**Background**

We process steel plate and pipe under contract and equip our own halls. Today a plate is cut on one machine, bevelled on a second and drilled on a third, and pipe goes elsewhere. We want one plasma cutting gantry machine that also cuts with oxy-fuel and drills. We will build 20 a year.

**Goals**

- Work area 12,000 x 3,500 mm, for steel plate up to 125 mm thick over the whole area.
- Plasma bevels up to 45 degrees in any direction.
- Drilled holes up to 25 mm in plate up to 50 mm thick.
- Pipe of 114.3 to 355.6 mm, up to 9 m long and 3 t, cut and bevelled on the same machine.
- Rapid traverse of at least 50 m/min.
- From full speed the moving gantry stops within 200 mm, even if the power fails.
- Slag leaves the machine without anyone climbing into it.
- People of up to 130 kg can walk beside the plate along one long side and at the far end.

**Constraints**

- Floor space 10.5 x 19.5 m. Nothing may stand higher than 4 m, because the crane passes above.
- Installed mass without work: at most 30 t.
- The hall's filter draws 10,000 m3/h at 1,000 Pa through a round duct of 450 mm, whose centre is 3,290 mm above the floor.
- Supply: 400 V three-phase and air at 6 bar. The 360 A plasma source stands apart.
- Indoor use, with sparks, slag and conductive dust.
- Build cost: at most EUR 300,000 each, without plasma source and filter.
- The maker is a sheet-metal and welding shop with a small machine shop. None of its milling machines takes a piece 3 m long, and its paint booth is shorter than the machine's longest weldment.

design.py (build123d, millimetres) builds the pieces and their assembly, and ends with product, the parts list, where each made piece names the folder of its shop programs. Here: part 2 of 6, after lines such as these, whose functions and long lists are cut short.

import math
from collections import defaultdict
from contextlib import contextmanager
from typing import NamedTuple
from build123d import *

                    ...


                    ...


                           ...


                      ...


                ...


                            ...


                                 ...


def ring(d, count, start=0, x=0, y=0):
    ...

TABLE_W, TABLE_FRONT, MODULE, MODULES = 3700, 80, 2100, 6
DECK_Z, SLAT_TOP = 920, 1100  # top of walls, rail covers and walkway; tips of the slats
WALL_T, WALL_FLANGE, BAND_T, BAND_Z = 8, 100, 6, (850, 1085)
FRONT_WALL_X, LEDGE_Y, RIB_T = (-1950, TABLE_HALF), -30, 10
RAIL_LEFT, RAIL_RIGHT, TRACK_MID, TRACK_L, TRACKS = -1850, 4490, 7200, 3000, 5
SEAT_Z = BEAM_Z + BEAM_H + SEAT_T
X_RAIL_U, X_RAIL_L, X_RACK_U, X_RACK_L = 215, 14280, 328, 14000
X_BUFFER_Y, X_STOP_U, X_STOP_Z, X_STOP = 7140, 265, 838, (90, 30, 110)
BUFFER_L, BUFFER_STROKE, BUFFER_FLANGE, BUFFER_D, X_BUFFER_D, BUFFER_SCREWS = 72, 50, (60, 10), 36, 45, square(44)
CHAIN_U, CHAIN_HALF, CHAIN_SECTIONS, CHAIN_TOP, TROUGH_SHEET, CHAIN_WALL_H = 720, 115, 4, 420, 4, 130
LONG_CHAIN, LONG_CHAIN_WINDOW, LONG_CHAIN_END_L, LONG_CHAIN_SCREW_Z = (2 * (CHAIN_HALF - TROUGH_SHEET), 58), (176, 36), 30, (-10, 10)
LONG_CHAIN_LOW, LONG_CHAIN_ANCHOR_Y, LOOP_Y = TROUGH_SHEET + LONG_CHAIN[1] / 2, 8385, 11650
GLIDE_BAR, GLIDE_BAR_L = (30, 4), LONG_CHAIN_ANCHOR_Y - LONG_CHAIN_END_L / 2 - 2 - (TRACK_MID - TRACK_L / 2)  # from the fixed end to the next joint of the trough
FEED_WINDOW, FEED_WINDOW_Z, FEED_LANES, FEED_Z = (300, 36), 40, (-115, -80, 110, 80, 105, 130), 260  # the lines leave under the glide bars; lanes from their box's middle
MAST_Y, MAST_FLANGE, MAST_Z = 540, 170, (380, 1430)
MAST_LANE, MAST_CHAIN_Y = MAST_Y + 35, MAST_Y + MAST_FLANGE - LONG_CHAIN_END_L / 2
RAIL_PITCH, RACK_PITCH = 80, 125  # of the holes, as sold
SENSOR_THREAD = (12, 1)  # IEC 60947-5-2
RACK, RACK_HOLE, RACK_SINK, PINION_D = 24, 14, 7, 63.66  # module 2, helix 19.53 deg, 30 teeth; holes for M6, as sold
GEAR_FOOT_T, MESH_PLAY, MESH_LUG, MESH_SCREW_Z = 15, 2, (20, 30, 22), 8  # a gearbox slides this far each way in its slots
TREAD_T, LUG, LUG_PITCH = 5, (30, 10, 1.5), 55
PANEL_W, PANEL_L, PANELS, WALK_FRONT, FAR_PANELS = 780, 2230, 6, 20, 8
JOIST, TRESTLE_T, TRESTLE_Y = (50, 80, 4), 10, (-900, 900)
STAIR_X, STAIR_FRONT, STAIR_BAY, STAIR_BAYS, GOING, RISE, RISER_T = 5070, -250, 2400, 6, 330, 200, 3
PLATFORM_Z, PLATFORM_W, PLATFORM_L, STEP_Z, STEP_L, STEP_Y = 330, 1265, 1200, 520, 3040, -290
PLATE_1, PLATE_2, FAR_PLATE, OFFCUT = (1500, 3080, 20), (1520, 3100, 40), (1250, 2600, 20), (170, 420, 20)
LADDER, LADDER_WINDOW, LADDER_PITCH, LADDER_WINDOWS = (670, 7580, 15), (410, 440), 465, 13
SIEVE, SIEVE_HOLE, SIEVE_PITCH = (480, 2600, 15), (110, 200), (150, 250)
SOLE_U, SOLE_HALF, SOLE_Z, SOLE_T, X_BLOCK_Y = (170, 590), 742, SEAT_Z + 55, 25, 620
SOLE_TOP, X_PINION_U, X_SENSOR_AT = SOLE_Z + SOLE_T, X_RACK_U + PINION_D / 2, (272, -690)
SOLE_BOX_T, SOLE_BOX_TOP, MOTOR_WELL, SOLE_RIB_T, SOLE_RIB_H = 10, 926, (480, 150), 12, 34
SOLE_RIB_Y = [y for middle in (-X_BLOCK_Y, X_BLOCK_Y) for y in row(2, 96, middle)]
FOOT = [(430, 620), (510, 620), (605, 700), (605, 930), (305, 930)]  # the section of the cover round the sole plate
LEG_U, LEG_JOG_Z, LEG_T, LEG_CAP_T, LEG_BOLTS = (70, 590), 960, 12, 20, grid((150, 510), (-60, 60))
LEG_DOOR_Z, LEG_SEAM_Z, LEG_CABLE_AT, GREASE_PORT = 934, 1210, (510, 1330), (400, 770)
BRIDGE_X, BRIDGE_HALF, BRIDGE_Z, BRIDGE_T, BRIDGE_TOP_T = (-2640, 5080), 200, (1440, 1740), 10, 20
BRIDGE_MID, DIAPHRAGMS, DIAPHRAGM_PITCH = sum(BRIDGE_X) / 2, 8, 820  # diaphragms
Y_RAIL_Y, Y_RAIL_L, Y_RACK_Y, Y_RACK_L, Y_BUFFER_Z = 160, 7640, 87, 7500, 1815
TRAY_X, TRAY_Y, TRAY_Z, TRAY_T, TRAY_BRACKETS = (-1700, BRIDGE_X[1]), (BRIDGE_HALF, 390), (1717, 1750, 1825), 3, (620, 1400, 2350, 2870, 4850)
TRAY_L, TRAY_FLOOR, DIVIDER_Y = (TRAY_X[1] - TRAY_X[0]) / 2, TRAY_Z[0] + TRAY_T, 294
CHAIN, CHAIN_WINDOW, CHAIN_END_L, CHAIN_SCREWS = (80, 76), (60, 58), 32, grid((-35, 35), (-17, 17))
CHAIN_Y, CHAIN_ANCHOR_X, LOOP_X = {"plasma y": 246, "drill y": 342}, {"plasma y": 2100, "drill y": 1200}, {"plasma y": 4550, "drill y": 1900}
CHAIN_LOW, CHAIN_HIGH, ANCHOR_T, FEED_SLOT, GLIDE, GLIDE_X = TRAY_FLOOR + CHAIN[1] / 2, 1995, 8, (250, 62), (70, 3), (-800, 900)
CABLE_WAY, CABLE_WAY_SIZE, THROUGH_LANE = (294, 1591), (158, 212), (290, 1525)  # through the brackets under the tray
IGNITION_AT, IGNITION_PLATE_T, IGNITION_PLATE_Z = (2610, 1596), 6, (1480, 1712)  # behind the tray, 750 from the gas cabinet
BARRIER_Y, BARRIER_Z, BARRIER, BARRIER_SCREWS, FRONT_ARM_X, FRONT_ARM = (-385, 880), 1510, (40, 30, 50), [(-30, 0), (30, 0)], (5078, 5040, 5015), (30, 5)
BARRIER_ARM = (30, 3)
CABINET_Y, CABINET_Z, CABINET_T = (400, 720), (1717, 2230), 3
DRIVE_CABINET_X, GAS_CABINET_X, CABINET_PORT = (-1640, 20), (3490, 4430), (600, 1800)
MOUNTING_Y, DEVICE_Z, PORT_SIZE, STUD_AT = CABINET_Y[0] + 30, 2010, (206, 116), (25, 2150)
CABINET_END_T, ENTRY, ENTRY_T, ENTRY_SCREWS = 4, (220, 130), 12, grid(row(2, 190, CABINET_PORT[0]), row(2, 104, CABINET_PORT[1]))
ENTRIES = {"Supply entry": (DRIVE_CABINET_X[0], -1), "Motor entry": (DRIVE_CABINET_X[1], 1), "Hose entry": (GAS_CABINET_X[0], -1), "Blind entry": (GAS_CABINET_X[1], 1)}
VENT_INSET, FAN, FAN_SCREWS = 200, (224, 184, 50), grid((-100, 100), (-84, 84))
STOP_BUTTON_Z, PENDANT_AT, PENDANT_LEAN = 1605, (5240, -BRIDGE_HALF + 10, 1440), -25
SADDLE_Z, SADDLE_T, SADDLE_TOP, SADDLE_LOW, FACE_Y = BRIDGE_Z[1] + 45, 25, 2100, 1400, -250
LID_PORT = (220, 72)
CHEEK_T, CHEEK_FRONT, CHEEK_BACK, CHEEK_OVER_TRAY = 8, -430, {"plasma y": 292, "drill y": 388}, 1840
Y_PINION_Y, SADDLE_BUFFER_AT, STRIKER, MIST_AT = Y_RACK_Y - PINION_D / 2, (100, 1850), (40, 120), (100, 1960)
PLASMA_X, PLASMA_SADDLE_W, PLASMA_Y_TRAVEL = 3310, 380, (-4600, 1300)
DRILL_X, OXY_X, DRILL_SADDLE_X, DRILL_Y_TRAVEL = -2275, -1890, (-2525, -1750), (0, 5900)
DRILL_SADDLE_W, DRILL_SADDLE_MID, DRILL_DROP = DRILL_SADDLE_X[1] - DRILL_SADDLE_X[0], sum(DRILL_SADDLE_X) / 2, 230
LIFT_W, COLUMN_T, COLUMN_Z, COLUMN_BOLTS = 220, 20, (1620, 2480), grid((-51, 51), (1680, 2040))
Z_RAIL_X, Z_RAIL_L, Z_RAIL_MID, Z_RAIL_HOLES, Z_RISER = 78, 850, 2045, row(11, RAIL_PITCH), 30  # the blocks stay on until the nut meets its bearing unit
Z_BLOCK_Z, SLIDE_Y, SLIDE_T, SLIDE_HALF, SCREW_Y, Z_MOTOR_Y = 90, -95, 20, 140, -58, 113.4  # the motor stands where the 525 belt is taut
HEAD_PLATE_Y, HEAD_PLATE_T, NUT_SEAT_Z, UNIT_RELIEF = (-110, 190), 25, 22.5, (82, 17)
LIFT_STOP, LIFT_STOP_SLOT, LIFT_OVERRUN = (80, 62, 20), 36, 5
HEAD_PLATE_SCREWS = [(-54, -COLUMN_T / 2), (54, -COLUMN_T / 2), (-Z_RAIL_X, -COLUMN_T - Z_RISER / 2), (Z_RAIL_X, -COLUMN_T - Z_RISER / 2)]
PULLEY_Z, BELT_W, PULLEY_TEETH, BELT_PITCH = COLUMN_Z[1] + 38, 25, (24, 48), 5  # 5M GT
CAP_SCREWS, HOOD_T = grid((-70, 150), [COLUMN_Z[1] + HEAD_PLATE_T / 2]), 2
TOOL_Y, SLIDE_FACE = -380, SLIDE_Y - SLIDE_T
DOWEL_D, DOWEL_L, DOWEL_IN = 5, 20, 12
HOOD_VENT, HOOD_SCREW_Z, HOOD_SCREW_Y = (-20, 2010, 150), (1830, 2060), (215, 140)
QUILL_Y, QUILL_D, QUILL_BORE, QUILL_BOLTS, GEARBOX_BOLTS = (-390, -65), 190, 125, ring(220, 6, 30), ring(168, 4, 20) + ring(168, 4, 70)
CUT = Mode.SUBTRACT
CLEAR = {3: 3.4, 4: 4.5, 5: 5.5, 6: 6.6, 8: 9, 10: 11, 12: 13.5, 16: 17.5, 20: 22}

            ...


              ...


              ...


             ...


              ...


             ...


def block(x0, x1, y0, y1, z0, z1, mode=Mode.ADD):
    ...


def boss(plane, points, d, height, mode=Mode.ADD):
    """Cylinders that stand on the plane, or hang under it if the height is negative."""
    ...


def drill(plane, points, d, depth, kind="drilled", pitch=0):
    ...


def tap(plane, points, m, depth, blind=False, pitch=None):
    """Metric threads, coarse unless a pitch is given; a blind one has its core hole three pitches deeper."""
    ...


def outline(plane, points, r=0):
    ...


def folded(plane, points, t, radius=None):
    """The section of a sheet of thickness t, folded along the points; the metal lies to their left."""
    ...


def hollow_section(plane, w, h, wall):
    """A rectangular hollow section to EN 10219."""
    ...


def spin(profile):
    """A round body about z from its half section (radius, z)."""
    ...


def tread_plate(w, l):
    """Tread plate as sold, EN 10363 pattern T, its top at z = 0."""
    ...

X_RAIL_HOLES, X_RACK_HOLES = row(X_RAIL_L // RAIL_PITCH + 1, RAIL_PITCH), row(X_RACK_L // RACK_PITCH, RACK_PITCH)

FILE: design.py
def make_chain_trough():
    with BuildPart() as p:
        extrude(folded(front(0), both_sides([(-CHAIN_HALF, CHAIN_WALL_H), (-CHAIN_HALF, 0)]), TROUGH_SHEET), TRACK_L / 2, both=True)
        with BuildSketch(right(CHAIN_HALF)), Locations(*[(TRACK_MID - box.position.Y, FEED_WINDOW_Z) for box in (FEED_BOX, GAS_POINT)]):
            RectangleRounded(*FEED_WINDOW, 6)
        extrude(amount=-TROUGH_SHEET, mode=CUT)
        for plane, points in long_chain_screws(TRACK_MID - LONG_CHAIN_ANCHOR_Y, LONG_CHAIN_LOW):
            drill(plane, points, CLEAR[6], TROUGH_SHEET)
    return p.part


def make_glide_bar():
    """Along each wall of the trough; the chain's upper run slides on it where no lower run lies beneath. Its top is z = 0."""
    w, t = GLIDE_BAR
    with BuildPart() as p:
        block(-w / 2, w / 2, -GLIDE_BAR_L / 2, GLIDE_BAR_L / 2, -t, 0)
    return p.part


def long_chain_screws(y, z, x=0, half=CHAIN_HALF):
    """Into both sides of a chain end whose middle is at x, y, z."""
    points = [(y, z + dz) for dz in LONG_CHAIN_SCREW_Z]
    return (right(x + half), points), (left(x - half), flip_x(points))


def make_long_chain_end():
    with BuildPart() as p:
        with BuildSketch(front(0)):
            RectangleRounded(*LONG_CHAIN, 7)
            RectangleRounded(*LONG_CHAIN_WINDOW, 3, mode=CUT)
        extrude(amount=LONG_CHAIN_END_L / 2, both=True)
        for plane, points in long_chain_screws(0, 0, half=LONG_CHAIN[0] / 2):
            tap(plane, points, 6, 15)
    return p.part


def buffer_seat(plane, at, t, d=BUFFER_D):
    drill(plane, [at], d + 2, t)
    tap(plane, shifted(BUFFER_SCREWS, *at), 6, t)


def make_x_stop():
    w, t, h = X_STOP
    with BuildPart() as p:
        block(X_STOP_U - w / 2, X_STOP_U + w / 2, 0, t, SEAT_Z, SEAT_Z + h)
        buffer_seat(front(0), (X_STOP_U, X_STOP_Z), t, X_BUFFER_D)
    return p.part


def shock_absorber(d):
    """Hydraulic; its flange lies on z = 0."""
    (side, t), r = BUFFER_FLANGE, d / 2
    with BuildPart() as p:
        spin([(0, -100), (r - 1, -100), (r, -99), (r, t), (6, t), (6, t + BUFFER_STROKE), (15, t + BUFFER_STROKE), (15, BUFFER_L - 2), (13, BUFFER_L), (0, BUFFER_L)])
        block(-side / 2, side / 2, -side / 2, side / 2, 0, t)
        drill(top(t), BUFFER_SCREWS, CLEAR[6], t)
    return p.part


def make_buffer():
    """One takes a saddle at full speed."""
    return shock_absorber(BUFFER_D)


def make_x_buffer():
    """Two take the whole gantry at full speed, with its drives still pushing."""
    return shock_absorber(X_BUFFER_D)


# ---------------------------------------------------------------- walkway, steps and platform
def make_deck_plate():
    return tread_plate(PANEL_W, PANEL_L)


def make_stair_plate():
    return tread_plate(GOING, STAIR_BAY)


def make_platform_plate():
    return tread_plate(PLATFORM_W, PLATFORM_L)


def make_step_plate():
    return tread_plate(STEP_L, TABLE_FRONT - WALL_T - STEP_Y)


def joist(length):
    """A folded channel under the edge of a tread plate; its web is at x = 0, the plate's top at z = 0."""
    w, h, t = JOIST
    with BuildPart() as p:
        extrude(folded(front(0), [(-w, -TREAD_T - h), (0, -TREAD_T - h), (0, -TREAD_T), (-w, -TREAD_T)], t), length / 2, both=True)
    return p.part


def trestle(w, h):
    """A portal under two joists, standing on the floor."""
    z = h - TREAD_T - JOIST[1]
    with BuildPart() as p:
        extrude(outline(front(0), both_sides([(w / 2 - 160, z - 100), (w / 2 - 90, z - 170), (w / 2 - 90, 0), (w / 2, 0), (w / 2, z)])), TRESTLE_T / 2, both=True)
    return p.part


def make_deck_joist():
    return joist(PANEL_L)


def make_deck_trestle():
    return trestle(PANEL_W - 20, DECK_Z)


def make_platform_joist():
    return joist(PLATFORM_L)


def make_platform_trestle():
    return trestle(PLATFORM_W - 20, PLATFORM_Z)


def make_step_bracket():
    y, z = TABLE_FRONT - WALL_T, STEP_Z - TREAD_T
    with BuildPart() as p:
        extrude(outline(right(0), [(y, z), (STEP_Y + 40, z), (STEP_Y + 40, z - 4), (STEP_Y + 15, z - 4), (STEP_Y + 15, z - 45), (y - 60, z - 160), (y, z - 160)]), RIB_T / 2, both=True)
    return p.part


def make_step_nosing():
    z = STEP_Z - TREAD_T
    with BuildPart() as p:
        extrude(folded(right(0), [(STEP_Y + 39, z), (STEP_Y, z), (STEP_Y, z - 50)], 4), STEP_L / 2, both=True)
    return p.part


def make_stringer():
    """Carries the three treads; origin on the floor under the top tread's inner edge."""
    corners = [(0, 0)]
    for k in range(3):
        x, z = (k + 1) * GOING - RISER_T, (3 - k) * RISE - TREAD_T
        corners += [(max(x - GOING, 0), z), (x - 40, z), (x - 40, z - RISER_T), (x - 10, z - RISER_T), (x, z - RISER_T - 10)]
    with BuildPart() as p:
        extrude(outline(front(0), [*corners, (3 * GOING - RISER_T, 0)]), TRESTLE_T / 2, both=True)
    return p.part


def make_stair_riser():
    """Under a tread's outer edge, which is at the origin."""
    with BuildPart() as p:
        extrude(folded(front(0), [(0, 5 - RISE), (0, -TREAD_T), (-40, -TREAD_T)], RISER_T), STAIR_BAY / 2, both=True)
    return p.part


def make_stair_cheek():
    with BuildPart() as p:
        extrude(outline(front(0), [(0, 0), (3 * GOING + 5, 0), (3 * GOING + 5, RISE + 5), (GOING, 3 * RISE + 5), (0, 3 * RISE + 5)]), 3, both=True)
    return p.part


# ---------------------------------------------------------------- work lying on the table (origin under its front left corner)
WINDOWS = {PLATE_2: (grid((PLATE_2[0] - 200, PLATE_2[0] - 80), row(14, 200, 1450)), (80, 140)),
           LADDER: (grid([LADDER[0] - 20 - LADDER_WINDOW[0] / 2], row(LADDER_WINDOWS, LADDER_PITCH, 10 + LADDER_WINDOWS * LADDER_PITCH / 2)), LADDER_WINDOW),
           SIEVE: (grid(row(3, SIEVE_PITCH[0], SIEVE[0] / 2), row(10, SIEVE_PITCH[1], SIEVE[1] / 2)), SIEVE_HOLE)}  # where parts have been cut out, and their size


def stock_plate(size):
    with BuildPart() as p:
        with BuildSketch():
            Rectangle(*size[:2], align=Align.MIN)
            if size in WINDOWS:
                with Locations(*WINDOWS[size][0]):
                    Rectangle(*WINDOWS[size][1], mode=CUT)
        extrude(amount=size[2])
    return p.part


def make_near_plate():
    return stock_plate(PLATE_1)


def make_thick_plate():
    return stock_plate(PLATE_2)


def make_far_plate():
    return stock_plate(FAR_PLATE)


def make_offcut():
    return stock_plate(OFFCUT)


def make_plate_skeleton():
    return stock_plate(LADDER)


def make_far_skeleton():
    return stock_plate(SIEVE)


# ---------------------------------------------------------------- standard parts
def cap_screw(m, length):
    """ISO 4762."""
    head, key = {3: (5.5, 2.5), 4: (7, 3), 5: (8.5, 4), 6: (10, 5), 8: (13, 6), 10: (16, 8), 12: (18, 10), 16: (24, 14), 20: (30, 17)}[m]
    with BuildPart() as p:
        spin([(0, -length), (m / 2 - 0.5, -length), (m / 2, 0.5 - length), (m / 2, 0), (head / 2, 0), (head / 2, 0.9 * m), (head / 2 - 0.1 * m, m), (0, m)])
        with BuildSketch(top(m)):
            RegularPolygon(key / 2, 6, major_radius=False)
        extrude(amount=-0.55 * m, mode=CUT)
    return p.part


class Key(NamedTuple):
    """A parallel key, DIN 6885 A, with the depths of its slot and of the hub's keyway."""
    w: float
    h: float
    l: float
    slot: float
    keyway: float


KEYS = {12: Key(4, 4, 20, 2.5, 1.8), 14: Key(5, 5, 20, 3, 2.3), 19: Key(6, 6, 20, 3.5, 2.8), 20: Key(6, 6, 20, 3.5, 2.8), 25: Key(8, 7, 32, 4, 3.3), 55: Key(16, 10, 100, 6, 4.3)}  # by shaft
KEY_INSET, HUB_PLAY = 3, 0.02  # from the shaft's end; a keyed hub slides on


def key_seat(d):
    """The key's underside, on a shaft that ends at z = 0 and runs up."""
    return right(d / 2 - KEYS[d].slot).location * Pos(0, KEY_INSET + KEYS[d].l / 2)


def parallel_key(d):
    with BuildPart() as p:
        with BuildSketch():
            SlotOverall(KEYS[d].l, KEYS[d].w, rotation=90)
        extrude(amount=KEYS[d].h)
    return p.part


def key_slot(d, end):
    with BuildSketch(Plane(end * key_seat(d))) as slot:
        SlotOverall(KEYS[d].l + 0.2, KEYS[d].w + 0.02, rotation=90)
    extrude(slot.sketch, KEYS[d].h, mode=CUT)


def keyway(d, z0, z1, both=False):
    reach = d / 2 + KEYS[d].keyway
    block(-reach * both, reach, -KEYS[d].w / 2 - 0.02, KEYS[d].w / 2 + 0.02, z0, z1, CUT)


def make_dowel():
    with BuildPart() as p:
        Cylinder(DOWEL_D / 2, DOWEL_L, align=(Align.CENTER, Align.CENTER, Align.MIN))
        chamfer(p.edges().filter_by(GeomType.CIRCLE), 0.5)
    return p.part


class Guide(NamedTuple):
    """A profile rail with its standard block, ISO 12090."""
    rail_w: float
    rail_h: float
    screw: int
    head: float
    sink: float
    height: float
    gap: float
    block_w: float
    block_l: float
    holes: float
    thread_depth: float


GUIDE_30 = Guide(28, 26, 8, 14, 12, 45, 6, 60, 98, 40, 12)
GUIDE_35 = Guide(34, 29, 8, 14, 12, 55, 7.5, 70, 112, 50, 12)


def rail_section(g, play=0):
    w, waist, h = g.rail_w / 2 + play, 0.37 * g.rail_w + play, g.rail_h
    return outline(right(0), both_sides([(w, 0), (w, 0.45 * h), (waist, 0.58 * h), (waist, 0.68 * h), (w, 0.8 * h), (w, h + play)]))


def profile_rail(g, length, holes):
    """Along x, on z = 0."""
    with BuildPart() as p:
        extrude(rail_section(g), length / 2, both=True)
        drill(top(g.rail_h), grid(holes, [0]), CLEAR[g.screw], g.rail_h)
        drill(top(g.rail_h), grid(holes, [0]), g.head, g.sink)
    return p.part


def guide_block(g):
    with BuildPart() as p:
        block(-0.36 * g.block_l, 0.36 * g.block_l, -g.block_w / 2, g.block_w / 2, g.gap, g.height)
        block(-g.block_l / 2, g.block_l / 2, 1 - g.block_w / 2, g.block_w / 2 - 1, g.gap, g.height - 2)  # end caps with wipers
        extrude(rail_section(g, 0.1), g.block_l, both=True, mode=CUT)
        tap(top(g.height), square(g.holes), g.screw, g.thread_depth)
    return p.part


def rack(length, holes):
    """Along x, on z = 0; its pitch line is y = 0, and its teeth, which face -y, are left off."""
    with BuildPart() as p:
        block(-length / 2, length / 2, 0, RACK - 2, 0, RACK)
        drill(top(RACK), grid(holes, [RACK_HOLE]), 7, RACK)
        drill(top(RACK), grid(holes, [RACK_HOLE]), 11, RACK_SINK)
    return p.part


def make_x_rail():
    return profile_rail(GUIDE_35, X_RAIL_L, X_RAIL_HOLES)


def make_x_block():
    return guide_block(GUIDE_35)


def make_x_rack():
    return rack(X_RACK_L, X_RACK_HOLES)


SET_SCREW_L = 6


def make_set_screw():
    with BuildPart() as p:
        spin([(0, -SET_SCREW_L), (2, -SET_SCREW_L), (3, 1 - SET_SCREW_L), (3, 0), (0, 0)])
        with BuildSketch():
            RegularPolygon(1.5, 6, major_radius=False)
        extrude(amount=-3, mode=CUT)
    return p.part


def sleeve(outer, inner, z0, z1):
    with BuildPart() as p:
        spin([(inner / 2, z0), (outer / 2, z0), (outer / 2, z1), (inner / 2, z1)])
    return p.part


class Servo(NamedTuple):
    """An AC servo motor with encoder, alone or on a planetary gearbox; its face is z = 0, its shaft points down."""
    flange: float
    length: float
    gear_d: float
    gear_l: float
    pilot: float
    bolts: list
    screw: int
    shaft: float
    shaft_l: float
    foot: tuple = ()  # a slotted flange that is screwed down from the motor's side
    keys: int = 1


X_SERVO = Servo(130, 240, 115, 140, 80, grid((-40, 40), (-85, 85)), 10, 25, 78, (116, 200))
Y_SERVO = Servo(80, 180, 80, 100, 68, grid((-25, 25), (-56, 56)), 6, 25, 68, (82, 140))
TORCH_SERVO = Servo(110, 300, 0, 0, 80, ring(115, 4, 45), 8, 14, 62)
DRILL_SERVO = Servo(130, 280, 0, 0, 110, ring(145, 4, 45), 8, 19, 62)
CHUCK_SERVO = Servo(130, 240, 150, 230, 140, GEARBOX_BOLTS, 10, 55, 110, keys=2)


def servo_socket(s): return s.flange / 2 + 24, 0, s.gear_l + s.length - 65


def servo_case(s):
    half, end = s.flange / 2, s.gear_l + s.length
    with BuildPart() as p:
        block(-half, half, -half, half, s.gear_l, end - 45)
        chamfer(p.edges().filter_by(Axis.Z), 0.1 * s.flange)
        boss(top(end - 45), [(0, 0)], 0.8 * s.flange, 45)  # encoder cap
        boss(right(half - 1), [(0, servo_socket(s)[2])], 26, 25)  # M23 socket; one cable carries power, brake and encoder
        if s.gear_l:
            boss(top(0), [(0, 0)], s.gear_d, s.gear_l)
        boss(top(0), [(0, 0)], s.pilot - 0.02, -4)
        if s.foot:
            with BuildSketch():
                RectangleRounded(*s.foot, 5)
                with Locations(*s.bolts):
                    SlotCenterToCenter(2 * MESH_PLAY, CLEAR[s.screw], mode=CUT)
            extrude(amount=GEAR_FOOT_T)
        elif s.gear_l:
            boss(top(0), [(0, 0)], QUILL_D, 15)
            drill(top(15), s.bolts, CLEAR[s.screw], 15)
        else:
            tap(under(0), s.bolts, s.screw, 2.5 * s.screw)
        boss(top(0), [(0, 0)], s.shaft + 10.2, 60, CUT)
        boss(top(0), [(0, 0)], s.shaft + 0.2, -4, CUT)
    return p.part


def servo_shaft(s):
    with BuildPart() as p:
        spin([(0, -s.shaft_l), (s.shaft / 2 - 1, -s.shaft_l), (s.shaft / 2, 1 - s.shaft_l), (s.shaft / 2, 0.1), (s.shaft / 2 + 5, 0.1), (s.shaft / 2 + 5, 59.9), (0, 59.9)])
        for k in range(s.keys):
            key_slot(s.shaft, Location((0, 0, -s.shaft_l), 180 * k))
    return p.part


def gearbox_seat(place, s, t):
    """The pinion drops through the middle hole."""
    drill(Plane(place), [(0, 0)], s.pilot + 2 * MESH_PLAY, t)
    tap(Plane(place), s.bolts, s.screw, t)


def make_mesh_lug():
    """Its screw pushes a gearbox along its slots, and so sets the pinion's mesh."""
    t, w, h = MESH_LUG
    with BuildPart() as p:
        block(0, t, -w / 2, w / 2, 0, h)
        tap(right(t), [(0, MESH_SCREW_Z)], 8, t)
    return p.part


def make_x_motor():
    return servo_case(X_SERVO)


def make_x_motor_shaft():
    return servo_shaft(X_SERVO)


def make_y_motor():
    return servo_case(Y_SERVO)


def make_y_motor_shaft():
    return servo_shaft(Y_SERVO)


PINION_W, PINION_HUB, PINION_GRUBS = 26, 12, (front, left)


def pinion(bore):
    """Its teeth are drawn as their pitch circle."""
    inner, hub = (bore + HUB_PLAY) / 2, bore / 2 + SET_SCREW_L
    with BuildPart() as p:
        spin([(inner, 0), (PINION_D / 2 - 0.2, 0), (PINION_D / 2 - 0.2, PINION_W), (hub, PINION_W), (hub, PINION_W + PINION_HUB), (inner, PINION_W + PINION_HUB)])
        keyway(bore, 0, PINION_W + PINION_HUB)
        for side in PINION_GRUBS:
            tap(side(-hub), [(0, PINION_W + PINION_HUB / 2)], 6, SET_SCREW_L + 1)
    return p.part


def make_pinion_key():
    return parallel_key(X_SERVO.shaft)


def make_x_pinion():
    return pinion(X_SERVO.shaft)


def make_y_pinion():
    return pinion(Y_SERVO.shaft)


def make_y_rail():
    return profile_rail(GUIDE_30, Y_RAIL_L, Y_RAIL_HOLES)


def make_y_block():
    return guide_block(GUIDE_30)


def make_y_rack():
    return rack(Y_RACK_L, Y_RACK_HOLES)


SENSOR_TOP, SENSOR_L = 14, 30


def make_home_sensor():
    with BuildPart() as p:
        spin([(0, -SENSOR_L), (6, -SENSOR_L), (6, 0), (9, 0), (9, 6), (5.5, 6), (5.5, SENSOR_TOP), (0, SENSOR_TOP)])
    return p.part


# ---------------------------------------------------------------- end carriages (x is u)
X_BLOCK_SCREWS = [at for y in (-X_BLOCK_Y, X_BLOCK_Y) for at in square(GUIDE_35.holes, X_RAIL_U, y)]
LEG_TOP = BRIDGE_Z[0] - LEG_CAP_T
LEG_DOOR_SCREWS = grid((LEG_T / 2 - BRIDGE_HALF, BRIDGE_HALF - LEG_T / 2), (1000, 1360))
LEG_PANEL_SCREWS = grid((LEG_U[0] + 40, LEG_U[1] - 40), (LEG_JOG_Z + 70, LEG_SEAM_Z - 30))


def make_sole_plate():
    with BuildPart() as p:
        block(*SOLE_U, -SOLE_HALF, SOLE_HALF, SOLE_Z, SOLE_TOP)
        drill(top(SOLE_TOP), X_BLOCK_SCREWS, CLEAR[8], SOLE_T)
        gearbox_seat(Pos(X_PINION_U, 0, SOLE_TOP), X_SERVO, SOLE_T)
        tap(top(SOLE_TOP), [X_SENSOR_AT], SENSOR_THREAD[0], SOLE_T, pitch=SENSOR_THREAD[1])
    return p.part


def make_sole_box():
    """Makes a closed box of the sole plate from guide block to guide block, so that neither block is tilted; the leg stands on it."""
    inner, outer = FOOT[-1][0], SOLE_U[1] - 5
    with BuildPart() as p:
        extrude(folded(front(0), [(outer, SOLE_TOP), (outer, SOLE_BOX_TOP), (inner, SOLE_BOX_TOP), (inner, SOLE_TOP)], SOLE_BOX_T), SOLE_HALF, both=True)
        block(inner, MOTOR_WELL[0], -MOTOR_WELL[1], MOTOR_WELL[1], SOLE_TOP, SOLE_BOX_TOP, CUT)
        for y in SOLE_RIB_Y:
            block(inner, inner + SOLE_BOX_T, y - SOLE_RIB_T / 2 - 0.5, y + SOLE_RIB_T / 2 + 0.5, SOLE_TOP, SOLE_TOP + SOLE_RIB_H + 1, CUT)
    return p.part


def make_sole_rib():
    """Fills the sole's box on each side of a guide block, and reaches over the block under the rail's cover."""
    inner, outer, high, low = FOOT[-1][0] + SOLE_BOX_T + 1, SOLE_U[1] - SOLE_BOX_T - 6, SOLE_BOX_TOP - SOLE_BOX_T - 1, SOLE_TOP + SOLE_RIB_H
    with BuildPart() as p:
        extrude(outline(front(0), [(SOLE_U[0] + 5, SOLE_TOP), (outer, SOLE_TOP), (outer, high - 16), (outer - 16, high), (inner + 16, high), (inner, high - 16), (inner, low),
                                   (SOLE_U[0] + 30, low), (SOLE_U[0] + 5, low - 20)]), SOLE_RIB_T / 2, both=True)
    return p.part


def make_grommet():
    with BuildPart() as p:
        spin([(3.5, -10), (8.1, -10), (8.1, 0), (11, 0), (11, 2), (3.5, 2)])
    return p.part


def leg_plate(port):
    u = FOOT[-1][0]
    with BuildPart() as p:
        extrude(outline(front(0), [(u, SOLE_BOX_TOP), (LEG_U[1], SOLE_BOX_TOP), (LEG_U[1], LEG_TOP), (LEG_U[0], LEG_TOP), (LEG_U[0], LEG_JOG_Z), (u, LEG_JOG_Z)]), LEG_T / 2, both=True)
        tap(right(LEG_U[1]), sorted({(0, z) for _, z in LEG_DOOR_SCREWS}), 6, 12, blind=True)
        if port:
            drill(front(-LEG_T / 2), [LEG_CABLE_AT], 70, LEG_T)
        else:
            tap(front(-LEG_T / 2), LEG_PANEL_SCREWS, 5, LEG_T)
    return p.part


def make_leg_panel():
    with BuildPart() as p:
        extrude(outline(front(0), [(FOOT[-1][0], LEG_DOOR_Z), (LEG_U[1], LEG_DOOR_Z), (LEG_U[1], LEG_SEAM_Z), (LEG_U[0], LEG_SEAM_Z), (LEG_U[0], LEG_JOG_Z), (FOOT[-1][0], LEG_JOG_Z)], 3), 3)
        drill(front(-3), LEG_PANEL_SCREWS, CLEAR[5], 3)
    return p.part


def make_leg_front():
    return leg_plate(False)


def make_leg_back():
    return leg_plate(True)


def make_leg_side():
    with BuildPart() as p:
        extrude(folded(front(0), [(LEG_U[0], LEG_TOP), (LEG_U[0], LEG_JOG_Z), (285, LEG_JOG_Z)], 6), BRIDGE_HALF - LEG_T, both=True)
    return p.part


def make_leg_cap():
    with BuildPart() as p:
        block(*LEG_U, -BRIDGE_HALF, BRIDGE_HALF, LEG_TOP, BRIDGE_Z[0])
        tap(top(BRIDGE_Z[0]), LEG_BOLTS, 16, LEG_CAP_T)
    return p.part


def make_leg_door():
    with BuildPart() as p:
        block(LEG_U[1], LEG_U[1] + 3, -BRIDGE_HALF - 2, BRIDGE_HALF + 2, LEG_DOOR_Z, BRIDGE_Z[0] - 2)
        drill(right(LEG_U[1] + 3), LEG_DOOR_SCREWS, CLEAR[6], 3)
    return p.part


def make_foot_cover():
    with BuildPart() as p:
        extrude(folded(front(0), FOOT, 3), SOLE_HALF, both=True)
        block(FOOT[-1][0], LEG_U[1] + 1, -BRIDGE_HALF - 1, BRIDGE_HALF + 1, FOOT[-1][1] - 3, FOOT[-1][1], CUT)
    return p.part


def make_foot_end():
    with BuildPart() as p:
        extrude(outline(front(0), [*FOOT, (FOOT[-1][0], SOLE_Z - 15), (345, SOLE_Z - 15), (345, 700)]), 4, both=True)
        drill(front(-4), [GREASE_PORT], 20, 8)
    return p.part


def make_chain_mast():
    """Takes the long chain's moving end, and leads its cables up to the bridge; y from the bridge's middle."""
    middle, edge = RAIL_LEFT - CHAIN_U, MAST_Y + MAST_FLANGE
    near, far = middle + CHAIN_HALF, middle - CHAIN_HALF
    with BuildPart() as p:
        extrude(folded(top(MAST_Z[0]), [(far, edge), (far, MAST_Y), (near, MAST_Y), (near, edge)], TROUGH_SHEET), MAST_Z[1] - MAST_Z[0])
        for plane, points in long_chain_screws(MAST_CHAIN_Y, CHAIN_TOP, middle):
            drill(plane, points, CLEAR[6], TROUGH_SHEET)
    return p.part


# ---------------------------------------------------------------- bridge
Y_RAIL_HOLES, Y_RACK_HOLES = row(Y_RAIL_L // RAIL_PITCH + 1, RAIL_PITCH), row(Y_RACK_L // RACK_PITCH, RACK_PITCH)
BRIDGE_BOLTS = [(RAIL_RIGHT + u, y) for u, y in LEG_BOLTS] + [(RAIL_LEFT - u, y) for u, y in LEG_BOLTS]
BRIDGE_SEAM = BRIDGE_Z[1] - BRIDGE_TOP_T
STOP_BOX, STOP_HEAD_AT, PUSH_BUTTONS, STOP_BUTTON_SCREWS = (100, 100, 36), (0, -20), [(-30, 25), (30, 25)], [(0, -62), (0, 62)]
STOP_BUTTON_X, LEFT_STOP_Y = BRIDGE_X[1] - 52, -100  # the left one is on the end plate, clear of the drill saddle


def make_bridge_channel():
    with BuildPart() as p:
        extrude(folded(right(BRIDGE_X[0]), both_sides([(-BRIDGE_HALF, BRIDGE_SEAM), (-BRIDGE_HALF, BRIDGE_Z[0])]), BRIDGE_T), BRIDGE_X[1] - BRIDGE_X[0])
        drill(top(BRIDGE_Z[0] + BRIDGE_T), BRIDGE_BOLTS, CLEAR[16], BRIDGE_T)
        tap(front(-BRIDGE_HALF), shifted(STOP_BUTTON_SCREWS, STOP_BUTTON_X, STOP_BUTTON_Z), 5, BRIDGE_T)
        for face, x in ((front(-BRIDGE_HALF), STOP_BUTTON_X), (rear(BRIDGE_HALF), -STOP_BUTTON_X)):
            drill(face, [(x, STOP_BUTTON_Z)], 16, BRIDGE_T)  # the button's lead
    return p.part


def make_diaphragm():
    y, z = BRIDGE_HALF - BRIDGE_T, BRIDGE_Z[0] + BRIDGE_T
    with BuildPart() as p:
        extrude(outline(right(0), both_sides([(y - 25, z), (y, z + 25), (y, BRIDGE_SEAM - 1)])), 4, both=True)
        drill(right(4), [(0, sum(BRIDGE_Z) / 2)], 120, 8)
    return p.part


def make_bridge_top():
    with BuildPart() as p:
        block(*BRIDGE_X, -BRIDGE_HALF, BRIDGE_HALF, BRIDGE_SEAM, BRIDGE_Z[1])
        drill(top(BRIDGE_Z[1]), BRIDGE_BOLTS, 32, BRIDGE_TOP_T)  # for the key
        tap(top(BRIDGE_Z[1]), grid([BRIDGE_MID + x for x in Y_RAIL_HOLES], (-Y_RAIL_Y, Y_RAIL_Y)), 8, BRIDGE_TOP_T)
        tap(top(BRIDGE_Z[1]), grid([BRIDGE_MID + x for x in Y_RACK_HOLES], [Y_RACK_Y + RACK_HOLE]), 6, BRIDGE_TOP_T)
    return p.part


def make_bridge_end():
    """Closes the box, and rises to carry the saddles' buffer."""
    with BuildPart() as p:
        extrude(outline(right(0), both_sides([(BRIDGE_HALF, BRIDGE_Z[0]), (BRIDGE_HALF, BRIDGE_Z[1]), (80, BRIDGE_Z[1]), (45, Y_BUFFER_Z + 40)])), 12)
        buffer_seat(left(0), (0, Y_BUFFER_Z), 12)
        drill(left(0), [(0, sum(BRIDGE_Z) / 2)], 12, 12)  # vent
        tap(right(12), shifted(STOP_BUTTON_SCREWS, -LEFT_STOP_Y, STOP_BUTTON_Z), 5, 12)
    return p.part


def chain_tray(x, saddle, rear_z):
    """One of two lengths; the saddle's lines come up through its floor, just before the chain's fixed end."""
    with BuildPart() as p:
        extrude(folded(right(x), [(TRAY_Y[0], TRAY_Z[1]), (TRAY_Y[0], TRAY_Z[0]), (TRAY_Y[1], TRAY_Z[0]), (TRAY_Y[1], rear_z)], TRAY_T), TRAY_L)
        with BuildSketch(top(TRAY_Z[0])), Locations((CHAIN_ANCHOR_X[saddle] - ANCHOR_T - 6 - FEED_SLOT[0] / 2, CHAIN_Y[saddle])):
            RectangleRounded(*FEED_SLOT, 5)
        extrude(amount=TRAY_T, mode=CUT)
    return p.part


def make_chain_tray():
    return chain_tray(TRAY_X[0], "drill y", TRAY_Z[2])


def make_right_chain_tray():
    return chain_tray(TRAY_X[0] + TRAY_L, "plasma y", TRAY_Z[1])


def make_chain_divider():
    """With the tray's rear wall it keeps the drill's chain in its lane where the upper run glides."""
    with BuildPart() as p:
        block(0, TRAY_L, DIVIDER_Y, DIVIDER_Y + TRAY_T, TRAY_FLOOR, TRAY_Z[2])
    return p.part


def make_chain_glide():
    """The upper run of the drill's chain slides on it where no lower run lies beneath."""
    side, wall = GLIDE
    with BuildPart() as p:
        extrude(hollow_section(right(0), side, side, wall), GLIDE_X[1] - GLIDE_X[0])
    return p.part


def chain_port(plane, at, t):
    with BuildSketch(plane) as window, Locations(at):
        RectangleRounded(*CHAIN_WINDOW, 4)
    extrude(window.sketch, -t, mode=CUT)
    tap(plane, shifted(CHAIN_SCREWS, *at), 5, t)


def make_chain_anchor():
    with BuildPart() as p:
        with BuildSketch():
            RectangleRounded(*CHAIN, 3)
        extrude(amount=-ANCHOR_T)
        chain_port(top(0), (0, 0), ANCHOR_T)
    return p.part


def make_chain_end():
    """The chain leaves along z."""
    with BuildPart() as p:
        with BuildSketch():
            RectangleRounded(*CHAIN, 3)
            RectangleRounded(*CHAIN_WINDOW, 4, mode=CUT)
        extrude(amount=CHAIN_END_L)
        drill(top(CHAIN_END_L), CHAIN_SCREWS, CLEAR[5], CHAIN_END_L)
    return p.part


def make_barrier_arm():
    """Holds one end of the rear light beam, further out than the gantry needs to stop."""
    side, wall = BARRIER_ARM
    with BuildPart() as p:
        extrude(hollow_section(front(BARRIER_Y[1] + 45), side, side, wall), BARRIER_Y[1] + 45)
        tap(right(side / 2), shifted(BARRIER_SCREWS, BARRIER_Y[1], 0), 4, wall)
        tap(left(-side / 2), shifted(BARRIER_SCREWS, -BARRIER_Y[1], 0), 4, wall)
    return p.part


def make_front_barrier_arm():
    (foot, root, tip), (h, t), y = FRONT_ARM_X, FRONT_ARM, -BRIDGE_HALF
    with BuildPart() as p:
        extrude(folded(top(BARRIER_Z), [(foot, y), (root, y), (tip, y - 115), (tip, BARRIER_Y[0] - 45)], t), h / 2, both=True)
        tap(left(tip), shifted(BARRIER_SCREWS, -BARRIER_Y[0], BARRIER_Z), 4, t)
    return p.part


def optic(h):
    """It looks along z."""
    long, w, _ = BARRIER
    block(-long / 2, long / 2, -w / 2, w / 2, 0, h)
    block(2 - long, long - 2, -8, 8, 0, 4)
    drill(top(4), BARRIER_SCREWS, CLEAR[4], 4)


def make_light_barrier():
    with BuildPart() as p:
        optic(BARRIER[2])
        boss(top(BARRIER[2]), [(0, 0)], 24, 3)  # lens
    return p.part


def make_reflector():
    with BuildPart() as p:
        optic(8)
    return p.part


def bracket(reach, deep):
    with BuildPart() as p:
        extrude(outline(right(0), [(BRIDGE_HALF, BRIDGE_Z[0] + 25), (TRAY_Y[1] - 20, BRIDGE_Z[0] + 25), (reach, TRAY_Z[0] - deep), (reach, TRAY_Z[0]), (BRIDGE_HALF, TRAY_Z[0])]), 5, both=True)
        with BuildSketch(right(0)), Locations(CABLE_WAY):
            RectangleRounded(*CABLE_WAY_SIZE, 12)
        extrude(amount=5, both=True, mode=CUT)
    return p.part


def make_cabinet_bracket():
    return bracket(CABINET_Y[1] - 20, 120)


def make_tray_bracket():
    return bracket(TRAY_Y[1], 235)


def door_screws(x):
    return grid((x[0] + 60, sum(x) / 2, x[1] - 60), (CABINET_Z[0] + 22, CABINET_Z[1] - 22))


def cabinet_shell(x, drained=False):
    (y0, y1), (z0, z1) = CABINET_Y, CABINET_Z
    with BuildPart() as p:
        extrude(folded(right(x[0]), [(y1, z1 - 35), (y1, z1), (y0, z1), (y0, z0), (y1, z0), (y1, z0 + 35)], CABINET_T), x[1] - x[0])
        drill(rear(y1), flip_x(door_screws(x)), CLEAR[5], CABINET_T)
        if drained:  # leaked propane runs out through the floor, and air follows through the door
            with BuildSketch(top(z0)), Locations(*grid(row(2, 260, sum(x) / 2), row(6, 40, (y0 + y1) / 2))):
                SlotOverall(200, 8)
            extrude(amount=CABINET_T, mode=CUT)
    return p.part


def cabinet_door(x, fan=False):
    with BuildPart() as p:
        block(*x, CABINET_Y[1], CABINET_Y[1] + 2, CABINET_Z[0] + 8, CABINET_Z[1] - 8)
        drill(rear(CABINET_Y[1] + 2), flip_x(door_screws(x)), CLEAR[5], 2)
        with BuildSketch(front(CABINET_Y[1])), Locations(*grid((x[0] + VENT_INSET, x[1] - VENT_INSET), row(8, 20, DEVICE_Z))):
            SlotOverall(200, 8)
        extrude(amount=-2, mode=CUT)
        if fan:
            drill(front(CABINET_Y[1]), [(at + dx, DEVICE_Z + dz) for at in (x[0] + VENT_INSET, x[1] - VENT_INSET) for dx, dz in FAN_SCREWS], CLEAR[5], 2)
    return p.part


def make_filter_fan():
    """Blows filtered air in through one vent, and so keeps the dust out of the other openings."""
    w, h, deep = FAN
    with BuildPart() as p:
        block(-w / 2, w / 2, -h / 2, h / 2, 0, deep)
        with BuildSketch(top(deep)):
            Circle(h / 2 - 12)
            Circle(h / 6, mode=CUT)
        extrude(amount=10 - deep, mode=CUT)
        tap(under(0), FAN_SCREWS, 5, 12)
    return p.part


def make_exit_filter():
    """A mat in its frame, behind the vent through which the fan's air leaves."""
    w, h, _ = FAN
    with BuildPart() as p:
        block(-w / 2, w / 2, -h / 2, h / 2, 0, 20)
        tap(under(0), FAN_SCREWS, 5, 12)
    return p.part


def make_drive_cabinet():
    return cabinet_shell(DRIVE_CABINET_X)


def make_gas_cabinet():
    return cabinet_shell(GAS_CABINET_X, drained=True)

def make_drive_cabinet_door():
    return cabinet_door(DRIVE_CABINET_X, fan=True)


def make_gas_cabinet_door():
    return cabinet_door(GAS_CABINET_X)


def make_cabinet_end():
    with BuildPart() as p:
        extrude(outline(right(0), [(CABINET_Y[0], CABINET_Z[0]), (CABINET_Y[1], CABINET_Z[0]), (CABINET_Y[1], CABINET_Z[1]), (CABINET_Y[0], CABINET_Z[1])], 6), CABINET_END_T / 2, both=True)
        with BuildSketch(right(0)), Locations(CABINET_PORT):
            SlotOverall(*PORT_SIZE)
        extrude(amount=CABINET_END_T / 2, both=True, mode=CUT)
        tap(right(CABINET_END_T / 2), ENTRY_SCREWS, 4, CABINET_END_T)
    return p.part


def cable_entry(name):
    """A split frame whose rubber inserts seal and grip each cable that leaves a cabinet; they are drawn as the cables press them."""
    end, side = ENTRIES[name]
    x = end + side * CABINET_END_T
    passing = [(c["d"], b[1][1] - GANTRY.position.Y, b[1][2]) for c in CABLES for a, b in zip(c["through"], c["through"][1:]) if (a[1][0] - x) * (b[1][0] - x) < 0]
    with BuildPart() as p:
        with BuildSketch(right(x)):
            with Locations(CABINET_PORT):
                RectangleRounded(*ENTRY, 10)
            with Locations(*ENTRY_SCREWS):
                Circle(CLEAR[4] / 2, mode=CUT)
            for d, y, z in passing:
                if abs(y - CABINET_PORT[0]) < PORT_SIZE[0] / 2 and abs(z - CABINET_PORT[1]) < PORT_SIZE[1] / 2:
                    with Locations((y, z)):
                        Circle(d / 2 + 0.1, mode=CUT)
        extrude(amount=side * ENTRY_T)
    return p.part


def make_supply_entry():
    return cable_entry("Supply entry")


def make_motor_entry():
    return cable_entry("Motor entry")


def make_hose_entry():
    return cable_entry("Hose entry")


def make_blind_entry():
    return cable_entry("Blind entry")


# what the cabinets hold: piece, width, height, depth; and the x of each copy
DEVICES = {"Servo amplifier": (100, 250, 200), "Spindle drive": (150, 300, 210), "Power supply": (60, 125, 125), "Safety relay": (45, 100, 120), "Contactor": (55, 90, 110), "Fuse block": (72, 250, 95),
           "Gas console": (420, 300, 210), "Ignition unit": (220, 250, 170), "Valve island": (120, 200, 90), "Braking resistor": (60, 250, 80), "Mist unit": (120, 160, 70),
           "Backup unit": (126, 125, 125)}
DRIVE_DEVICES = [("Contactor", -1580), ("Power supply", -1500), ("Safety relay", -1420), ("Fuse block", -1348), *[("Servo amplifier", x) for x in row(5, 120, -1010)], ("Spindle drive", -540), ("Braking resistor", -410), ("Backup unit", -130)]
GAS_DEVICES = [("Gas console", 3750), ("Valve island", 4330)]
BOARD, BOARD_T, BOARD_X, BOARD_HOLES, STANDOFF_L = (120, 80), 1.6, -280, grid((-55, 55), (-35, 35)), 12


def device_screws(piece, x=0, z=0):
    return [(x, z + side * (DEVICES[piece][1] / 2 + 12)) for side in (-1, 1)]


def mounting_plate(x, devices, board=False):
    with BuildPart() as p:
        block(*x, MOUNTING_Y - 5, MOUNTING_Y, CABINET_Z[0] + 45, CABINET_Z[1] - 20)
        tap(rear(MOUNTING_Y), flip_x([at for piece, x in devices for at in device_screws(piece, x, DEVICE_Z)]), 5, 5)
        if board:
            tap(rear(MOUNTING_Y), [(dx - BOARD_X, DEVICE_Z + dz) for dx, dz in BOARD_HOLES], 3, 5)
    return p.part


def make_drive_panel():
    return mounting_plate(DRIVE_CABINET_X, DRIVE_DEVICES, board=True)


def make_gas_panel():
    return mounting_plate(GAS_CABINET_X, GAS_DEVICES)


def device(piece, sockets, fins=0):
    """A unit for a mounting plate, which is z = 0; its sockets face up."""
    w, h, deep = DEVICES[piece]
    with BuildPart() as p:
        block(-w / 2, w / 2, -h / 2, h / 2, 0, deep)
        block(-15, 15, -h / 2 - 22, h / 2 + 22, 0, 3)
        drill(top(3), device_screws(piece), CLEAR[5], 3)
        for y in row(sockets, h / sockets):
            block(-w / 4, w / 4, y - h / sockets / 4, y + h / sockets / 4, deep, deep + 12)
        for x in row(fins, w / (fins + 1)) if fins else ():
            block(x - 3, x + 3, -h / 2, h / 2, 8, 50, CUT)
    return p.part


def make_servo_amplifier():
    return device("Servo amplifier", 4, 6)


def make_spindle_drive():
    return device("Spindle drive", 3, 9)


def make_power_supply():
    return device("Power supply", 2)


def make_safety_relay():
    return device("Safety relay", 4)


def make_contactor():
    return device("Contactor", 2)


def make_fuse_block():
    return device("Fuse block", 3)


def make_gas_console():
    return device("Gas console", 3)


def make_ignition_unit():
    return device("Ignition unit", 2)


IGNITION_SEAT = rear(TRAY_Y[1] + IGNITION_PLATE_T).location * Location(flip_x([IGNITION_AT])[0], 90)


def make_ignition_plate():
    """Holds the spark source in the open air, away from the fuel gas and oxygen."""
    with BuildPart() as p:
        block(TRAY_BRACKETS[2] - 15, TRAY_BRACKETS[3] + 15, TRAY_Y[1], TRAY_Y[1] + IGNITION_PLATE_T, *IGNITION_PLATE_Z)
        tap(Plane(IGNITION_SEAT), device_screws("Ignition unit"), 5, IGNITION_PLATE_T)
    return p.part


def make_braking_resistor():
    return device("Braking resistor", 1, 4)


def make_backup_unit():
    """Feeds the 24 V side while the drives brake after a mains failure."""
    return device("Backup unit", 2)


def make_mist_unit():
    return device("Mist unit", 1)


def make_valve_island():
    return device("Valve island", 6)


def make_io_board():
    """Reads the home sensors, the plasma torch's plate contact and arc voltage and the oxy-fuel torch's height, and drives the gas and air valves."""
    with BuildPart() as p:
        with BuildSketch():
            Rectangle(*BOARD)
            with Locations(*BOARD_HOLES):
                Circle(1.6, mode=CUT)
        extrude(amount=BOARD_T)
    return p.part


def make_standoff():
    with BuildPart() as p:
        with BuildSketch():
            RegularPolygon(2.75, 6, major_radius=False)
        extrude(amount=STANDOFF_L)
        boss(top(0), [(0, 0)], 3, -5)
        tap(top(STANDOFF_L), [(0, 0)], 3, 7)
    return p.part


def make_stop_button():
    w, h, deep = STOP_BOX
    with BuildPart() as p:
        with BuildSketch():
            RectangleRounded(w, h, 6)
        extrude(amount=deep)
        block(-12, 12, -h / 2 - 21, h / 2 + 21, 0, 4)
        drill(top(4), STOP_BUTTON_SCREWS, CLEAR[5], 4)
    return p.part


def make_push_button():
    with BuildPart() as p:
        spin([(0, 0), (14.5, 0), (14.5, 8), (11, 10), (11, 12), (0, 12)])
    return p.part


def make_stop_button_head():
    with BuildPart() as p:
        spin([(0, 0), (12, 0), (12, 14), (20, 16), (20, 24), (14, 29), (0, 30)])
    return p.part


PENDANT, PENDANT_SCREWS = (110, 300, 60), [(0, -100), (0, 100)]
PENDANT_PLACE = Pos(*PENDANT_AT) * Rot(0, PENDANT_LEAN, 0) * front(0).location


def make_pendant_arm():
    x, y, z = PENDANT_AT
    on_arm = [tuple((PENDANT_PLACE * Pos(*at)).position)[::2] for at in [(-45, -130), (45, -130), (45, 130), (-45, 130), (-45, 70), *PENDANT_SCREWS]]
    with BuildPart() as p:
        extrude(outline(front(y), [*on_arm[:4], (BRIDGE_X[1] + 12, z + 170), (BRIDGE_X[1] + 12, z + 60), on_arm[4]]), -6)
        drill(front(y), on_arm[5:], CLEAR[6], 6)
    return p.part


def make_pendant():
    with BuildPart() as p:
        block(-PENDANT[0] / 2, PENDANT[0] / 2, -PENDANT[1] / 2, PENDANT[1] / 2, 0, PENDANT[2])
        fillet(p.edges().filter_by(Axis.Z), 12)
        boss(top(PENDANT[2]), grid((-22, 22), row(4, 55)), 24, 5)
        tap(under(0), PENDANT_SCREWS, 6, 12)
    return p.part


# ---------------------------------------------------------------- saddles (x from the saddle's middle)
def saddle_blocks(w): return grid((70 - w / 2, w / 2 - 70), (-Y_RAIL_Y, Y_RAIL_Y))
def saddle_screws(w): return [at for x, y in saddle_blocks(w) for at in square(GUIDE_30.holes, x, y)]
def lid_screws(w): return grid((-w / 2 - CHEEK_T / 2, w / 2 + CHEEK_T / 2), (-150, 250))


SADDLE_SENSOR_AT = (-90, -60)
PLASMA_LIFTS, DRILL_LIFTS = [(0, 0)], [(DRILL_X - DRILL_SADDLE_MID, -DRILL_DROP), (OXY_X - DRILL_SADDLE_MID, 0)]
Y_MOTOR_X = {PLASMA_SADDLE_W: 0, DRILL_SADDLE_W: 120}


def y_motor_face(w): return Location((Y_MOTOR_X[w], Y_PINION_Y, SADDLE_Z + SADDLE_T), 90)


def saddle_base(w):
    with BuildPart() as p:
        block(-w / 2, w / 2, FACE_Y + SADDLE_T, BRIDGE_HALF, SADDLE_Z, SADDLE_Z + SADDLE_T)
        drill(top(SADDLE_Z + SADDLE_T), saddle_screws(w), CLEAR[8], SADDLE_T)
        gearbox_seat(y_motor_face(w), Y_SERVO, SADDLE_T)
        tap(top(SADDLE_Z + SADDLE_T), [SADDLE_SENSOR_AT], SENSOR_THREAD[0], SADDLE_T, pitch=SENSOR_THREAD[1])
    return p.part


def saddle_face(w, lifts):
    with BuildPart() as p:
        block(-w / 2, w / 2, FACE_Y, FACE_Y + SADDLE_T, SADDLE_LOW, SADDLE_TOP)
        tap(front(FACE_Y), [(x + dx, z + dz) for x, z in lifts for dx, dz in COLUMN_BOLTS], 10, SADDLE_T)
    return p.part


def saddle_lid(w, saddle, window=None):
    back, lane = CHEEK_BACK[saddle] + HOOD_T, CHAIN_Y[saddle]
    with BuildPart() as p:
        extrude(folded(right(0), [(back, 2060), (back, SADDLE_TOP + HOOD_T), (FACE_Y + 2, SADDLE_TOP + HOOD_T)], HOOD_T), w / 2 + CHEEK_T + 2, both=True)
        drill(top(SADDLE_TOP + HOOD_T), lid_screws(w), CLEAR[4], HOOD_T)
        block(-LID_PORT[0] / 2, LID_PORT[0] / 2, lane - LID_PORT[1] / 2, lane + LID_PORT[1] / 2, SADDLE_TOP, SADDLE_TOP + HOOD_T, CUT)  # cables
        if window is not None:
            block(window - 118, window + 118, FACE_Y, FACE_Y + 215, SADDLE_TOP, SADDLE_TOP + HOOD_T, CUT)  # the drill's feed motor
    return p.part


def make_plasma_saddle_base():
    return saddle_base(PLASMA_SADDLE_W)


def make_drill_saddle_base():
    return saddle_base(DRILL_SADDLE_W)


def make_plasma_saddle_face():
    return saddle_face(PLASMA_SADDLE_W, PLASMA_LIFTS)


def make_drill_saddle_face():
    return saddle_face(DRILL_SADDLE_W, DRILL_LIFTS)


def make_plasma_saddle_lid():
    return saddle_lid(PLASMA_SADDLE_W, "plasma y")


def make_drill_saddle_lid():
    return saddle_lid(DRILL_SADDLE_W, "drill y", DRILL_LIFTS[0][0])


def saddle_cheek(saddle):
    """Reaches back over its own chain's lane and no further, and passes over the chains' lower runs."""
    y0, y1, face = CHEEK_FRONT, CHEEK_BACK[saddle], right(CHEEK_T / 2)
    with BuildPart() as p:
        extrude(outline(right(0), [(y0 + 60, SADDLE_LOW), (FACE_Y + 35, SADDLE_LOW), (FACE_Y + 35, SADDLE_Z), (BRIDGE_HALF, SADDLE_Z), (BRIDGE_HALF, CHEEK_OVER_TRAY), (y1, CHEEK_OVER_TRAY),
                                   (y1, SADDLE_TOP - 6), (y1 - 6, SADDLE_TOP), (y0 + 40, SADDLE_TOP), (y0, SADDLE_TOP - 15), (y0, SADDLE_LOW + 100)]), CHEEK_T / 2, both=True)
        chain_port(face, (CHAIN_Y[saddle], CHAIN_HIGH), CHEEK_T)
        tap(face, shifted(BARRIER_SCREWS, BARRIER_Y[0], BARRIER_Z), 4, CHEEK_T)
        tap(top(SADDLE_TOP), sorted({(0, y) for _, y in lid_screws(0)}), 4, 10, blind=True)
        if saddle == "plasma y":
            buffer_seat(face, SADDLE_BUFFER_AT, CHEEK_T)
        else:
            tap(face, grid([FACE_Y + TOOL_Y + HOOD_SCREW_Y[0]], HOOD_SCREW_Z) + device_screws("Mist unit", *MIST_AT), 5, CHEEK_T)
    return p.part


def make_saddle_cheek():
    return saddle_cheek("drill y")


def make_plasma_cheek():
    return saddle_cheek("plasma y")


def make_striker():
    """On each saddle's right cheek; it meets the next buffer so early that its whole stroke is spent before stop button and light barriers are reached."""
    with BuildPart() as p:
        boss(top(0), [(0, 0)], *STRIKER)
    return p.part


def make_hood_rib():
    y = FACE_Y + TOOL_Y + HOOD_SCREW_Y[1]
    with BuildPart() as p:
        block(-CHEEK_T / 2, CHEEK_T / 2, y - 20, FACE_Y, HOOD_SCREW_Z[0] - 30, SADDLE_TOP - 10)
        tap(right(CHEEK_T / 2), grid([y], HOOD_SCREW_Z), 5, CHEEK_T)
    return p.part


# ---------------------------------------------------------------- lifts
class Feed(NamedTuple):
    """A ball screw with its flanged nut, fixed bearing unit and motor."""
    d: float
    lead: float
    nut_d: float
    nut_flange: float
    nut_flats: float
    nut_bolts: list
    nut_screw: int
    journal: float
    end: float
    unit_d: float
    unit_side: float
    unit_bolts: list
    unit_screw: int
    servo: Servo
    keys: tuple
    block: tuple  # the nut block's width and height
    block_screws: list
    block_screw_l: int


TORCH_FEED = Feed(20, 5, 36, 58, 44, ring(47, 4, 45), 6, 15, 12, 40, 52, ring(50, 4, 45), 5, TORCH_SERVO, ("Torch motor key", "Torch screw key"),
                  (80, 45), grid((-27, 27), [-10]), 30)  # on an FK15
DRILL_FEED = Feed(32, 10, 50, 80, 62, ring(65, 4, 45), 8, 25, 20, 63, 79, ring(80, 4, 45), 8, DRILL_SERVO, ("Drill pulley key", "Drill pulley key"),
                  (82, 58), grid((-33, 33), (-25, 12)), 35)  # on an FK25; 14 kN of feed pull on each upper screw with 3.8 kN
UNIT_T, NUT_T, SCREW_FOOT = 15, 12, 1840
HEAD_PLATE_TOP, SCREW_END = COLUMN_Z[1] + HEAD_PLATE_T, under(PULLEY_Z + BELT_W + 3).location
PULLEY_D = [teeth * BELT_PITCH / math.pi - 1.14 for teeth in PULLEY_TEETH]


def make_lift_column():
    with BuildPart() as p:
        block(-LIFT_W / 2, LIFT_W / 2, -COLUMN_T, 0, *COLUMN_Z)
        block(-UNIT_RELIEF[0] / 2, UNIT_RELIEF[0] / 2, -COLUMN_T, 0, COLUMN_Z[1] - UNIT_RELIEF[1], COLUMN_Z[1], CUT)  # for the bearing unit's flange
        drill(front(-COLUMN_T), COLUMN_BOLTS, CLEAR[10], COLUMN_T)
        tap(top(COLUMN_Z[1]), HEAD_PLATE_SCREWS[:2], 8, 18, blind=True)
    return p.part


def make_rail_riser():
    with BuildPart() as p:
        block(-Z_RISER / 2, Z_RISER / 2, -COLUMN_T - Z_RISER, -COLUMN_T, Z_RAIL_MID - Z_RAIL_L / 2, COLUMN_Z[1])
        tap(front(-COLUMN_T - Z_RISER), grid([0], [Z_RAIL_MID + z for z in Z_RAIL_HOLES]), 8, Z_RISER)
        tap(top(COLUMN_Z[1]), [(0, HEAD_PLATE_SCREWS[2][1])], 8, 18, blind=True)
    return p.part


def make_lift_stop():
    """Straddles the screw, and catches the nut just under the end of its travel if the belt breaks; its top is z = 0."""
    w, deep, t = LIFT_STOP
    with BuildPart() as p:
        block(-w / 2, w / 2, -COLUMN_T - deep, -COLUMN_T, -t, 0)
        with BuildSketch(), Locations((0, SCREW_Y - deep / 2)):
            SlotCenterToCenter(deep, LIFT_STOP_SLOT, rotation=90)
        extrude(amount=-t, mode=CUT)
    return p.part


def make_z_rail():
    return profile_rail(GUIDE_30, Z_RAIL_L, Z_RAIL_HOLES)


def make_z_block():
    return guide_block(GUIDE_30)


def seat(plane, at, d, depth):
    """A bored seat, H7, with a lead-in of 0.5."""
    drill(plane, [at], d, depth, "fitted")
    with Locations(plane.location * Pos(*at, -0.5)):
        Cone(d / 2, d / 2 + 0.5, 0.5, align=(Align.CENTER, Align.CENTER, Align.MIN), mode=CUT)


def head_plate(f):
    with BuildPart() as p:
        extrude(outline(top(COLUMN_Z[1]), grid([LIFT_W / 2], HEAD_PLATE_Y) + grid([-LIFT_W / 2], HEAD_PLATE_Y[::-1]), 8), HEAD_PLATE_T)
        seat(under(COLUMN_Z[1]), (0, -SCREW_Y), f.unit_d + 0.02, HEAD_PLATE_T)
        seat(under(COLUMN_Z[1]), (0, -Z_MOTOR_Y), f.servo.pilot + 1, HEAD_PLATE_T)  # room to tension the belt
        tap(under(COLUMN_Z[1]), [(x, y - SCREW_Y) for x, y in f.unit_bolts], f.unit_screw, HEAD_PLATE_T)
        drill(under(COLUMN_Z[1]), flip_y(HEAD_PLATE_SCREWS + [(x, y + Z_MOTOR_Y) for x, y in f.servo.bolts]), CLEAR[8], HEAD_PLATE_T)
        tap(right(LIFT_W / 2), CAP_SCREWS, 5, 12, blind=True)
        tap(left(-LIFT_W / 2), flip_x(CAP_SCREWS), 5, 12, blind=True)
    return p.part


def nut_block(f):
    """Origin on the screw's axis, at the height of the upper guide blocks."""
    w, h = f.block
    with BuildPart() as p:
        extrude(outline(top(NUT_SEAT_Z - h), both_sides([(w / 2, SLIDE_Y - SCREW_Y), (w / 2, 33)]), 3), h)
        seat(top(NUT_SEAT_Z), (0, 0), f.nut_d + 0.04, h)
        tap(top(NUT_SEAT_Z), f.nut_bolts, f.nut_screw, 15, blind=True)
        tap(front(SLIDE_Y - SCREW_Y), f.block_screws, 8, f.block_screw_l - SLIDE_T + 2, blind=True)
    return p.part


def ball_screw(f):
    shoulder, end = COLUMN_Z[1] - UNIT_T, SCREW_END.position.Z
    with BuildPart() as p:
        spin([(0, SCREW_FOOT), (f.d / 2 - 1, SCREW_FOOT), (f.d / 2, SCREW_FOOT + 1), (f.d / 2, shoulder), (f.journal / 2, shoulder), (f.journal / 2, PULLEY_Z - 3), (f.end / 2, PULLEY_Z - 3),
              (f.end / 2, end - 0.5), (f.end / 2 - 0.5, end), (0, end)])
        key_slot(f.end, SCREW_END)
    return p.part
